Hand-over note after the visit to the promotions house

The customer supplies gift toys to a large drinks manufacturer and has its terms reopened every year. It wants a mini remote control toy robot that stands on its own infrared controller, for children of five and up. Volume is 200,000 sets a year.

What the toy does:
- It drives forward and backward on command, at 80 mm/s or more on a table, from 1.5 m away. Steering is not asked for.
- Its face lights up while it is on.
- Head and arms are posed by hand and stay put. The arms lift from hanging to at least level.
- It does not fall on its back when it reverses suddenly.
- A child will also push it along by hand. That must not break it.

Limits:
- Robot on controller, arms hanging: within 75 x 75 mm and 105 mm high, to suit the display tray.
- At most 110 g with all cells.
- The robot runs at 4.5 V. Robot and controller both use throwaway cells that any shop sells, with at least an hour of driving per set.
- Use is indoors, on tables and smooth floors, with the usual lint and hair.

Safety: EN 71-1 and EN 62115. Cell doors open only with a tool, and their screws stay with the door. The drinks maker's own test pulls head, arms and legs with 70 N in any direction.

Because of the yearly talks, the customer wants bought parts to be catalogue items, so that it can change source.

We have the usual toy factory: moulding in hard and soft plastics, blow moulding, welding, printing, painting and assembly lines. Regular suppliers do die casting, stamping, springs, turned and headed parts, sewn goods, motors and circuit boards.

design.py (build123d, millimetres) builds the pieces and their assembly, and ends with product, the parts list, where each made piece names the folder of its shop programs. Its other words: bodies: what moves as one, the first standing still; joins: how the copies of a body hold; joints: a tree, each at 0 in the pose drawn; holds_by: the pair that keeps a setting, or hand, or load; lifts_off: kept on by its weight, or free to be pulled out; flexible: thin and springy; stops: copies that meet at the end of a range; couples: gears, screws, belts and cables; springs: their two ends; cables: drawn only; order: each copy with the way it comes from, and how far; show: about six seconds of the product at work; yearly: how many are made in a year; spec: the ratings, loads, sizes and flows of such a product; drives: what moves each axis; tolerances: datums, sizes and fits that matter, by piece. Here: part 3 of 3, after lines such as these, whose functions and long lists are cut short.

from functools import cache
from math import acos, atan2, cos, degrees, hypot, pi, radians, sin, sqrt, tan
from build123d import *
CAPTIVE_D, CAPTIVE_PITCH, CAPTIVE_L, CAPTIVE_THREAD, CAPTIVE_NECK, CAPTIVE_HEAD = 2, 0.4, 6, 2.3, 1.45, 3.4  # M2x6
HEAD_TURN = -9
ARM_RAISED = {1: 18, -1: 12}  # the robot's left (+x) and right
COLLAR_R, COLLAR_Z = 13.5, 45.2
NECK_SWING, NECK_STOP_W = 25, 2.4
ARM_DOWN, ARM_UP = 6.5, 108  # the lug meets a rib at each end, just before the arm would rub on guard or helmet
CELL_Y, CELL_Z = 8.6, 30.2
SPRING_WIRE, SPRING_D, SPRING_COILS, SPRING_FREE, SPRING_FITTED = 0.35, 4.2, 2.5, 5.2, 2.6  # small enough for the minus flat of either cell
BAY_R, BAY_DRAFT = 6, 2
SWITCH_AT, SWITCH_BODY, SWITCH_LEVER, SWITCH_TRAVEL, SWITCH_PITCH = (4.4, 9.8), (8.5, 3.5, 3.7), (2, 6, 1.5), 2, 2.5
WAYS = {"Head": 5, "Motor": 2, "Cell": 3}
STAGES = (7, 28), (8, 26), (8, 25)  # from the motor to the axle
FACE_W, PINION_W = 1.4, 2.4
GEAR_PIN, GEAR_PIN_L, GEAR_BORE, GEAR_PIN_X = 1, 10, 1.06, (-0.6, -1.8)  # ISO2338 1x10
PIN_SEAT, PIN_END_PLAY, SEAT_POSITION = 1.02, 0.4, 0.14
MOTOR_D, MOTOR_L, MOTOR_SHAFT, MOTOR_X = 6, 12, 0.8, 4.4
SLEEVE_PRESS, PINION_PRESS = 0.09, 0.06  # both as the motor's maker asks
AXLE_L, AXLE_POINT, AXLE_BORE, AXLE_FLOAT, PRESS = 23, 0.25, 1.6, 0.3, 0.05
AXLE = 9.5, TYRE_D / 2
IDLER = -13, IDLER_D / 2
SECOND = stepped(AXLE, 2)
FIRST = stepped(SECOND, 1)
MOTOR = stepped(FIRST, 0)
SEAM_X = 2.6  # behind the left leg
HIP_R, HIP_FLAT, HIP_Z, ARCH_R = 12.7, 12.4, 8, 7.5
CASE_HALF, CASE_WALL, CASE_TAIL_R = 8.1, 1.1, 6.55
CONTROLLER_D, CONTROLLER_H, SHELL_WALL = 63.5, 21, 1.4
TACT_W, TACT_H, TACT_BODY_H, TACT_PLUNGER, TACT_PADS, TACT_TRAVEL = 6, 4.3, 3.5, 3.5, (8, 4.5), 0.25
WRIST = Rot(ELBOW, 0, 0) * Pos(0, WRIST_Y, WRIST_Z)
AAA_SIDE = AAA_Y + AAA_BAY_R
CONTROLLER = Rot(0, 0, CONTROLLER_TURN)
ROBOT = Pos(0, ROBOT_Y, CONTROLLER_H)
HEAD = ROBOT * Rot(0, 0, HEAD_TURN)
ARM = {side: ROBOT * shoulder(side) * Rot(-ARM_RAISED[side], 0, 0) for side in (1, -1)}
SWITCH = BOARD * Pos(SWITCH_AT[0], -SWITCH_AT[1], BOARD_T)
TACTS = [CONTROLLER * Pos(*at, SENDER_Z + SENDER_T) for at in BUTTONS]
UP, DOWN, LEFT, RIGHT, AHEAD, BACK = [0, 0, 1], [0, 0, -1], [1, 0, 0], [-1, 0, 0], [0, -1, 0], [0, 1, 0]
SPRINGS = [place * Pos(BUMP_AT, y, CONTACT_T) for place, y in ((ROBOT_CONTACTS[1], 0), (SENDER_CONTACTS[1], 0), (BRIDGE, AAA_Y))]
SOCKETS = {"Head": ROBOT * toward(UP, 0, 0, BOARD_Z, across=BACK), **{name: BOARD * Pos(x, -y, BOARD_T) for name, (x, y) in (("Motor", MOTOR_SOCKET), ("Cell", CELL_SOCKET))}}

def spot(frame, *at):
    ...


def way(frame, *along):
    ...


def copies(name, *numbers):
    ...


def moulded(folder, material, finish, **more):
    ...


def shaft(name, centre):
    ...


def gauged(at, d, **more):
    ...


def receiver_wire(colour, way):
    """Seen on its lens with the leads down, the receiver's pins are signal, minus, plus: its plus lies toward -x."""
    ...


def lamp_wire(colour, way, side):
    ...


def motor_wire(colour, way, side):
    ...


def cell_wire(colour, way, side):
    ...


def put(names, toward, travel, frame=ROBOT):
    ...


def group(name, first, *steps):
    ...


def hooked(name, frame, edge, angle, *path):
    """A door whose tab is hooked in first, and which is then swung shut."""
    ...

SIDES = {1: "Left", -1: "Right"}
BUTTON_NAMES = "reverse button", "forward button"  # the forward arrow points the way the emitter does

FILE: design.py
BLUE, WHITE, BLACK, NATURAL = "#0a4fd6 plastic", "#eef2f4 plastic", "#111414 plastic", "#f1eee2 plastic"
SPRING_PLATES = "Cell contact-2", "Cell contact-4", "Bridge contact-1"
SCREW = {"bought": "TAPPING 1.7x5"}
MOTOR_NAME = "coreless DC motor 6 x 12, knurled shaft 0.8 x 3.2, 4.5 V, 45 ohm, 11000 rpm, stall 0.33 mN m"  # wound to order for button cells
SWITCH_NAME = "slide switch SPDT 8.5 x 3.7, right angle, travel 2, lever 6, 0.5 A, pins cropped"
TACT_NAME = "tactile switch 6 x 6 x 4.3, surface mount, 1.6 N"

product = {
    "name": "Mini remote control toy robot",
    "yearly": 200000,
    "pieces": {
        "Helmet front": moulded("helmet_front", "ABS", WHITE),
        "Helmet rear": moulded("helmet_rear", "ABS", WHITE),
        "Visor": moulded("visor", "PC", BLACK, set=True),  # smoked: the lamp shines through it
        "Crown window": moulded("crown_window", "PC", BLACK),  # black to the eye, clear to infrared
        "Torso front": moulded("torso_front", "ABS", BLUE),
        "Torso rear": moulded("torso_rear", "ABS", BLUE),
        "Cell door": moulded("cell_door", "ABS", BLUE),
        "Left arm": moulded("left_arm", "PC", WHITE),  # the 70 N pull brings the peg near the yield of ABS
        "Right arm": moulded("right_arm", "PC", WHITE),
        "Left fist": moulded("left_fist", "ABS", BLACK),
        "Right fist": moulded("right_fist", "ABS", BLACK),
        "Left leg": moulded("left_leg", "ABS", BLUE),
        "Right leg": moulded("right_leg", "ABS", BLUE),
        "Gearbox case": moulded("gearbox_case", "ABS", BLUE),
        "Gearbox cover": moulded("gearbox_cover", "ABS", BLUE),
        "Motor pinion": moulded("motor_pinion", "PA6", NATURAL),
        "First gear": moulded("first_gear", "acetal (POM)", NATURAL),
        "Second gear": moulded("second_gear", "PA6", NATURAL),
        "Axle gear": moulded("axle_gear", "acetal (POM)", NATURAL),
        "Drive wheel": moulded("drive_wheel", "acetal (POM)", BLACK),
        "Tyre": moulded("tyre", "TPE", "black rubber"),
        "Friction pad": moulded("friction_pad", "TPE", "black rubber"),
        "Idler wheel": moulded("idler_wheel", "acetal (POM)", BLACK),
        "Controller top": moulded("controller_top", "ABS", BLUE),
        "Controller bottom": moulded("controller_bottom", "ABS", BLUE),
        "Controller door": moulded("controller_door", "ABS", BLUE),
        "Arrow button": moulded("arrow_button", "ABS", BLUE),
        "Axle": {"folder": "axle", "material": "cold-heading steel C10C", "finish": "nickel"},
        "Cell contact": {"folder": "cell_contact", "material": "brass C260", "finish": "nickel", "flexible": True},
        "Bridge contact": {"folder": "bridge_contact", "material": "brass C260", "finish": "nickel", "flexible": True},
        "Cell spring": {"folder": "cell_spring", "material": "spring steel", "finish": "nickel"},
        "Main board": {"folder": "main_board", "material": "FR4", "finish": "green plastic"},
        "Controller board": {"folder": "controller_board", "material": "FR4", "finish": "green plastic"},
        "Helmet screw": SCREW, "Torso screw": SCREW, "Gearbox screw": SCREW, "Leg screw": SCREW, "Controller screw": SCREW,
        "Door screw": {"bought": "captive screw M2 x 6, pan head, thread 2.3 long, neck 1.45", "material": "steel", "finish": "zinc steel",
                       "threads": [{"male": True, "d": CAPTIVE_D, "pitch": CAPTIVE_PITCH, "from": [0, 0, CAPTIVE_THREAD - CAPTIVE_L], "to": [0, 0, -CAPTIVE_L]}]},
        "Door insert": {"bought": "INSERT M2x3"},
        **{f"{name} {half}": {"bought": f"keyed {kind}, {ways} ways, 1.25 mm pitch, 1 A", "material": "PA6", "finish": NATURAL, "grams": round(0.02 * (ways + 1), 2)}
           for name, ways in WAYS.items() for half, kind in (("socket", "shrouded header"), ("plug", "crimp plug"))},
        "Gear pin": {"bought": "ISO2338 1x10"},
        "Motor": {"bought": MOTOR_NAME, "material": "steel", "finish": "nickel", "grams": 1.35},
        "Motor shaft": {"bought": MOTOR_NAME, "material": "steel", "finish": "steel", "grams": 0.05},
        "LR44 cell": {"bought": "cell LR44, alkaline, 1.5 V, 0.12 Ah", "material": "steel", "finish": "nickel", "grams": 2},
        "AAA cell": {"bought": "CELL AAA", "grams": 11.5},
        "Eye LED": {"bought": "LED 3", "finish": "#3d8bff plastic"},
        "Infrared emitter": {"bought": "infrared LED 5 mm, 940 nm, 100 mA", "material": "epoxy", "finish": "clear", "grams": 0.3},
        "Infrared receiver": {"bought": "infrared receiver module TSOP38238, 38 kHz, 2.0 to 5.5 V, 3 pins", "material": "epoxy", "finish": BLACK, "grams": 0.3},
        "Power switch": {"bought": SWITCH_NAME, "material": "steel", "finish": "nickel", "grams": 0.24},
        "Switch lever": {"bought": SWITCH_NAME, "material": "PA6", "finish": BLACK, "grams": 0.04},
        "Tact switch": {"bought": TACT_NAME, "material": "PA6", "finish": BLACK, "grams": 0.25},
        "Tact plunger": {"bought": TACT_NAME, "material": "PA6", "finish": BLACK, "grams": 0.03},
    },
    "bodies": {
        "controller": ["Controller bottom-1"],
        # A button only rests on its plunger, and floats under its collar
        **{name: [f"Arrow button-{k}", f"Tact plunger-{k}"] for k, name in enumerate(BUTTON_NAMES, 1)},
        "robot": ["Gearbox case-1", "Gearbox cover-1", "Motor-1", "Left leg-1", "Right leg-1", "Torso front-1", "Torso rear-1", "Main board-1", "Power switch-1", "Cell door-1", "Door screw-2",
                  *copies("Gearbox screw", 1, 2), *copies("Leg screw", 1, 2), *copies("Torso screw", 1, 2), *copies("Gear pin", 1, 2), *copies("Cell contact", 1, 2), *copies("LR44 cell", 1, 2, 3),
                  *copies("Friction pad", 1, 2), "Cell spring-1", "Door insert-2", *[f"{name} {half}-1" for name in WAYS for half in ("socket", "plug")]],
        "motor": ["Motor shaft-1", "Motor pinion-1"],
        "first gear": ["First gear-1"],
        "second gear": ["Second gear-1"],
        "drive axle": ["Axle-1", "Axle gear-1", *copies("Drive wheel", 1, 2), *copies("Tyre", 1, 2)],
        "idler axle": ["Axle-2", *copies("Idler wheel", 1, 2)],
        "switch lever": ["Switch lever-1"],
        **{f"{name.lower()} arm": [f"{name} arm-1", f"{name} fist-1"] for name in SIDES.values()},
        "head": ["Helmet front-1", "Helmet rear-1", "Visor-1", "Eye LED-1", "Crown window-1", "Infrared receiver-1", "Friction pad-3", *copies("Helmet screw", 1, 2)],
    },
    "joins": [
        ["Motor pinion-1", "Motor shaft-1", "press"], ["Axle gear-1", "Axle-1", "press"], ["Motor-1", "Gearbox case-1", "press"],
        *[[f"Friction pad-{k}", shell, "press"] for k, shell in enumerate(("Torso rear-1", "Torso rear-1", "Helmet rear-1"), 1)],
        *[[f"Drive wheel-{k}", "Axle-1", "press"] for k in (1, 2)],
        *[[f"Tyre-{k}", f"Drive wheel-{k}", "press"] for k in (1, 2)],
        *[[f"Idler wheel-{k}", "Axle-2", "press"] for k in (1, 2)],
        *[[f"Cell contact-{k}", "Controller board-1", "solder"] for k in (3, 4)],
        *[[f"Cell spring-{k}", plate, "solder"] for k, plate in enumerate(SPRING_PLATES, 1)],
        ["Door insert-1", "Controller bottom-1", "press"], ["Door insert-2", "Torso rear-1", "press"],  # set hot
        *[[f"{name} socket-1", "Main board-1", "solder"] for name in WAYS],
        *[[f"{name} plug-1", f"{name} socket-1", "press"] for name in WAYS],
        *[[f"Tact switch-{k}", "Controller board-1", "solder"] for k in (1, 2)],
        ["Infrared emitter-1", "Controller board-1", "solder"], ["Power switch-1", "Main board-1", "solder"],
        *[[f"{name} fist-1", f"{name} arm-1", "glue"] for name in SIDES.values()],
        ["Visor-1", "Helmet front-1", "stake"], ["Eye LED-1", "Helmet front-1", "glue"], ["Infrared receiver-1", "Helmet front-1", "glue"], ["Crown window-1", "Helmet front-1", "glue"],
    ],
    "joints": [
        {"name": "travel", "type": "slide", "on": "controller", "moves": "robot", "at": spot(ROBOT, 0, 0, 0), "axis": AHEAD, "range": [-16, 16], "lifts_off": True},
        shaft("drive axle", AXLE), shaft("second gear", SECOND), shaft("first gear", FIRST), shaft("motor", MOTOR), shaft("idler axle", IDLER),
        *[{"name": f"{name.lower()} shoulder", "type": "hinge", "on": "robot", "moves": f"{name.lower()} arm", "at": spot(ARM[side], 0, 0, 0), "axis": way(ARM[side], *RIGHT),
           "range": [ARM_DOWN - ARM_RAISED[side], ARM_UP - ARM_RAISED[side]], "holds_by": [f"Friction pad-{k}", f"{name} arm-1"]} for k, (side, name) in enumerate(SIDES.items(), 1)],
        {"name": "neck", "type": "hinge", "on": "robot", "moves": "head", "at": spot(ROBOT, 0, 0, COLLAR_Z), "axis": UP,
         "range": [-NECK_SWING - HEAD_TURN, NECK_SWING - HEAD_TURN], "holds_by": ["Friction pad-3", "Torso rear-1"]},
        {"name": "power switch", "type": "slide", "on": "robot", "moves": "switch lever", "at": spot(SWITCH, 0, 0, 0), "axis": LEFT, "range": [0, SWITCH_TRAVEL], "holds_by": ["Switch lever-1", "Power switch-1"]},
        *[{"name": name, "type": "slide", "on": "controller", "moves": name, "at": spot(place, 0, 0, TACT_H), "axis": DOWN, "range": [0, TACT_TRAVEL],
           "holds_by": [f"Tact plunger-{k}", f"Tact switch-{k}"]} for k, (name, place) in enumerate(zip(BUTTON_NAMES, TACTS), 1)],
    ],
    "stops": [
        *[{"joint": f"{name.lower()} shoulder", "at": ARM_DOWN - ARM_RAISED[side], "between": [f"{name} arm-1", "Torso rear-1"]} for side, name in SIDES.items()],
        *[{"joint": f"{name.lower()} shoulder", "at": ARM_UP - ARM_RAISED[side], "between": [f"{name} arm-1", "Torso front-1"]} for side, name in SIDES.items()],
        *[{"joint": "neck", "at": side * NECK_SWING - HEAD_TURN, "between": ["Helmet front-1", "Torso front-1"]} for side in SIDES],
    ],
    "couples": [
        {"follows": "second gear", "drive": "drive axle", "ratio": -STAGES[2][1] / STAGES[2][0], "between": ["Second gear-1", "Axle gear-1"]},
        {"follows": "first gear", "drive": "second gear", "ratio": -STAGES[1][1] / STAGES[1][0], "between": ["First gear-1", "Second gear-1"]},
        {"follows": "motor", "drive": "first gear", "ratio": -STAGES[0][1] / STAGES[0][0], "between": ["Motor pinion-1", "First gear-1"]},
        {"follows": "travel", "drive": "drive axle", "friction": True, "between": ["Controller top-1", "Tyre-1"]},
        {"follows": "idler axle", "drive": "travel", "friction": True, "between": ["Idler wheel-1", "Controller top-1"]},
    ],
    "springs": [{"copy": f"Cell spring-{k}", "from": [body, spot(place, 0, 0, 0)], "to": [body, spot(place, 0, 0, SPRING_FITTED)]}
                for k, (body, place) in enumerate(zip(("robot", "controller", "controller"), SPRINGS), 1)],
    # The decoder reads its supply and sets the duty for 2.8 V at the motor: 95 mm/s on a table. It ramps up over 0.2 s, and brakes for 0.2 s before it reverses.
    # The tyres slip at 1.6 mN m, long before the motor stalls. Gears, pins and axles are greased.
    "drives": [{"joint": "drive axle", "by": ["Motor-1", "Motor shaft-1"], "rated": 0.002, "peak": 0.005, "speed": 780}],
    # Robot supply: 3 x LR44, 4.5 V, by the three-way plug through a resettable fuse and the power switch (the only hard stop) to two rails.
    # Each rail has a Schottky diode and 100 uF of its own, which also guard against reversed cells.
    #   Motor rail: 21 mA running and 51 stalled, to the DRV8837 bridge; red and blue wires from the two-way plug through the waist.
    #     Pushed by hand the motor gives 19 V per m/s: a TVS holds this rail at 7 V, and its diode keeps that from the logic and the cells.
    #   Logic rail: 7 mA. Its store keeps it over 2.5 V through a start or a reversal, and it has 2.3 V in a lasting stall on tired cells; the receiver needs 2.0.
    #     Eye LED: 5 mA from a port of the decoder, two wires. Receiver: filtered, 1 mA, three wires. All five end in the five-way plug in the neck.
    #     The motor stops 0.2 s after the signal is lost.
    # Controller rail: 2 x AAA, 3 V, 40 mA in pulses, through a fuse and MOSFET of its own; contacts, switches and emitter are soldered straight to its board.
    "cables": [
        *[receiver_wire(colour, way) for way, colour in enumerate(("red", "black", "yellow"))],
        lamp_wire("white", 3, -1), lamp_wire("black", 4, 1),
        motor_wire("blue", 0, -1), motor_wire("red", 1, 1),
        cell_wire("black", 0, -1), cell_wire("red", 2, 1),
    ],
    "order": [
        {"put": ["Controller bottom-1"]},
        *[group(f"minus {k}", plate, put(f"Cell spring-{k}", UP, 5, place)) for k, (plate, place) in enumerate(zip(SPRING_PLATES, SPRINGS), 1)],
        put("Door insert-1", DOWN, 12), put("Cell contact-3", DOWN, 20), put("@minus 2", DOWN, 20), put("@minus 3", DOWN, 20),
        group("sender", "Controller board-1", put("Infrared emitter-1", DOWN, 8), *[put([f"Tact switch-{k}", f"Tact plunger-{k}"], UP, 8) for k in (1, 2)]),
        put("@sender", UP, 15), put(copies("Arrow button", 1, 2), UP, 8), put("Controller top-1", UP, 15), put(copies("Controller screw", 1, 2, 3), DOWN, 16),
        put("AAA cell-1", DOWN, 15), put("AAA cell-2", DOWN, 15),
        hooked("Controller door-1", CONTROLLER, (0, -AAA_SIDE - 0.3, 0.8), -12, (0, 1.5, -0.4), (0, 0, -8)), put("Door screw-1", DOWN, 10),
        group("motor", ["Motor-1", "Motor shaft-1"], put("Motor pinion-1", LEFT, 5)),
        group("drive axle", "Axle-1", put("Axle gear-1", LEFT, 15)),
        *[group(f"wheel {k}", f"Drive wheel-{k}", put(f"Tyre-{k}", out, 5)) for k, out in ((1, LEFT), (2, RIGHT))],
        group("back", "Torso rear-1", put("Door insert-2", BACK, 14), put("Cell contact-1", BACK, 22), put("@minus 1", BACK, 22), put(copies("Friction pad", 1, 2), AHEAD, 12)),
        group("board", "Main board-1", put(["Power switch-1", "Switch lever-1"], DOWN, 6), *[put(f"{name} socket-1", UP, 5, place) for name, place in SOCKETS.items()]),
        *[group(f"{name.lower()} arm", f"{name} arm-1", put(f"{name} fist-1", AHEAD, 8, ARM[side] * WRIST)) for side, name in SIDES.items()],
        group("nape", "Helmet rear-1", put("Friction pad-3", AHEAD, 16, HEAD)),
        group("face", "Helmet front-1", put("Visor-1", AHEAD, 12, HEAD), put("Eye LED-1", BACK, 22, HEAD), put("Infrared receiver-1", BACK, 10, HEAD), put("Crown window-1", BACK, 10, HEAD)),
        group("robot", "Gearbox case-1",
              put(copies("Gear pin", 1, 2), LEFT, 14), put("@motor", LEFT, 18), put("@drive axle", LEFT, 22), put("Axle-2", LEFT, 22), put("Second gear-1", LEFT, 12), put("First gear-1", LEFT, 12),
              put("Gearbox cover-1", LEFT, 14), put(copies("Gearbox screw", 1, 2), LEFT, 14),
              put("@wheel 1", LEFT, 10), put("@wheel 2", RIGHT, 10), put("Idler wheel-1", LEFT, 10), put("Idler wheel-2", RIGHT, 10),
              put("Left leg-1", LEFT, 16), put("Leg screw-1", LEFT, 12), put("Right leg-1", RIGHT, 16), put("Leg screw-2", RIGHT, 12),
              put("@back", BACK, 28), put("@board", AHEAD, 36), put(["Motor plug-1", "Cell plug-1"], DOWN, 5),
              put("@left arm", AHEAD, 30), put("@right arm", AHEAD, 30), put("Torso front-1", AHEAD, 28), put(copies("Torso screw", 1, 2), BACK, 24),
              put("Head plug-1", UP, 8), put("@face", AHEAD, 28, HEAD), put("@nape", BACK, 24, HEAD), put(copies("Helmet screw", 1, 2), BACK, 26, HEAD),
              *[put(cell, BACK, 18) for cell in copies("LR44 cell", 1, 3, 2)],
              hooked("Cell door-1", ROBOT, (0, 15.5, CELL_Z - BAY_R - 0.3), -13, (0, 2.8, 1), (0, 10, 0)), put("Door screw-2", BACK, 10)),
        put("@robot", UP, 20),
    ],
    "show": [
        {"move": {"power switch": SWITCH_TRAVEL}, "seconds": 0.3},
        {"light": True, "seconds": 0.4},
        {"move": {"forward button": TACT_TRAVEL, "drive axle": 120}, "seconds": 0.9},
        {"move": {"forward button": 0, "reverse button": TACT_TRAVEL}, "seconds": 0.2},
        {"move": {"drive axle": -120}, "seconds": 1.2},
        {"move": {"reverse button": 0, "forward button": TACT_TRAVEL}, "seconds": 0.2},
        {"move": {"drive axle": 0}, "seconds": 0.7},
        # Arms and head are posed by hand
        {"move": {"forward button": 0, "left shoulder": 70, "right shoulder": 75, "neck": 30}, "seconds": 1},
        {"move": {"right shoulder": 0, "neck": -15}, "seconds": 0.7},
        {"move": {"left shoulder": 0, "neck": 0}, "seconds": 0.7},
    ],
    # Cores and pins of the gear train are sized on samples and gauged.
    "tolerances": {
        "Gearbox case": {"general": "ISO 2768-m", "datums": [[SEAM_X, -HIP_FLAT + CASE_WALL / 2, 15], [-7, *AXLE]],
                         "features": [gauged(at, d, position=SEAT_POSITION) for at, d in (((0, *FIRST), PIN_SEAT), ((0, *SECOND), PIN_SEAT), ((-7, *AXLE), AXLE_BORE), ((-4, *MOTOR), MOTOR_D - SLEEVE_PRESS))]},
        "Gearbox cover": {"general": "ISO 2768-m", "datums": [[SEAM_X, -HIP_FLAT + CASE_WALL / 2, 15], [7, *AXLE]],
                          "features": [gauged(at, d, position=SEAT_POSITION) for at, d in (((8, *FIRST), GEAR_BORE), ((8, *SECOND), GEAR_BORE), ((7, *AXLE), AXLE_BORE))]},
        **{name: {"general": "ISO 2768-m", "features": [gauged((0, 0, FACE_W / 2), d)]}
           for name, d in (("Motor pinion", MOTOR_SHAFT - PINION_PRESS), ("First gear", GEAR_BORE), ("Second gear", GEAR_BORE))},
    },
    # The volts are the robot's; the controller has 3 V of its own
    "spec": {"grams": 93, "volts": 4.5, "size": [CONTROLLER_D, None, 94]},
}
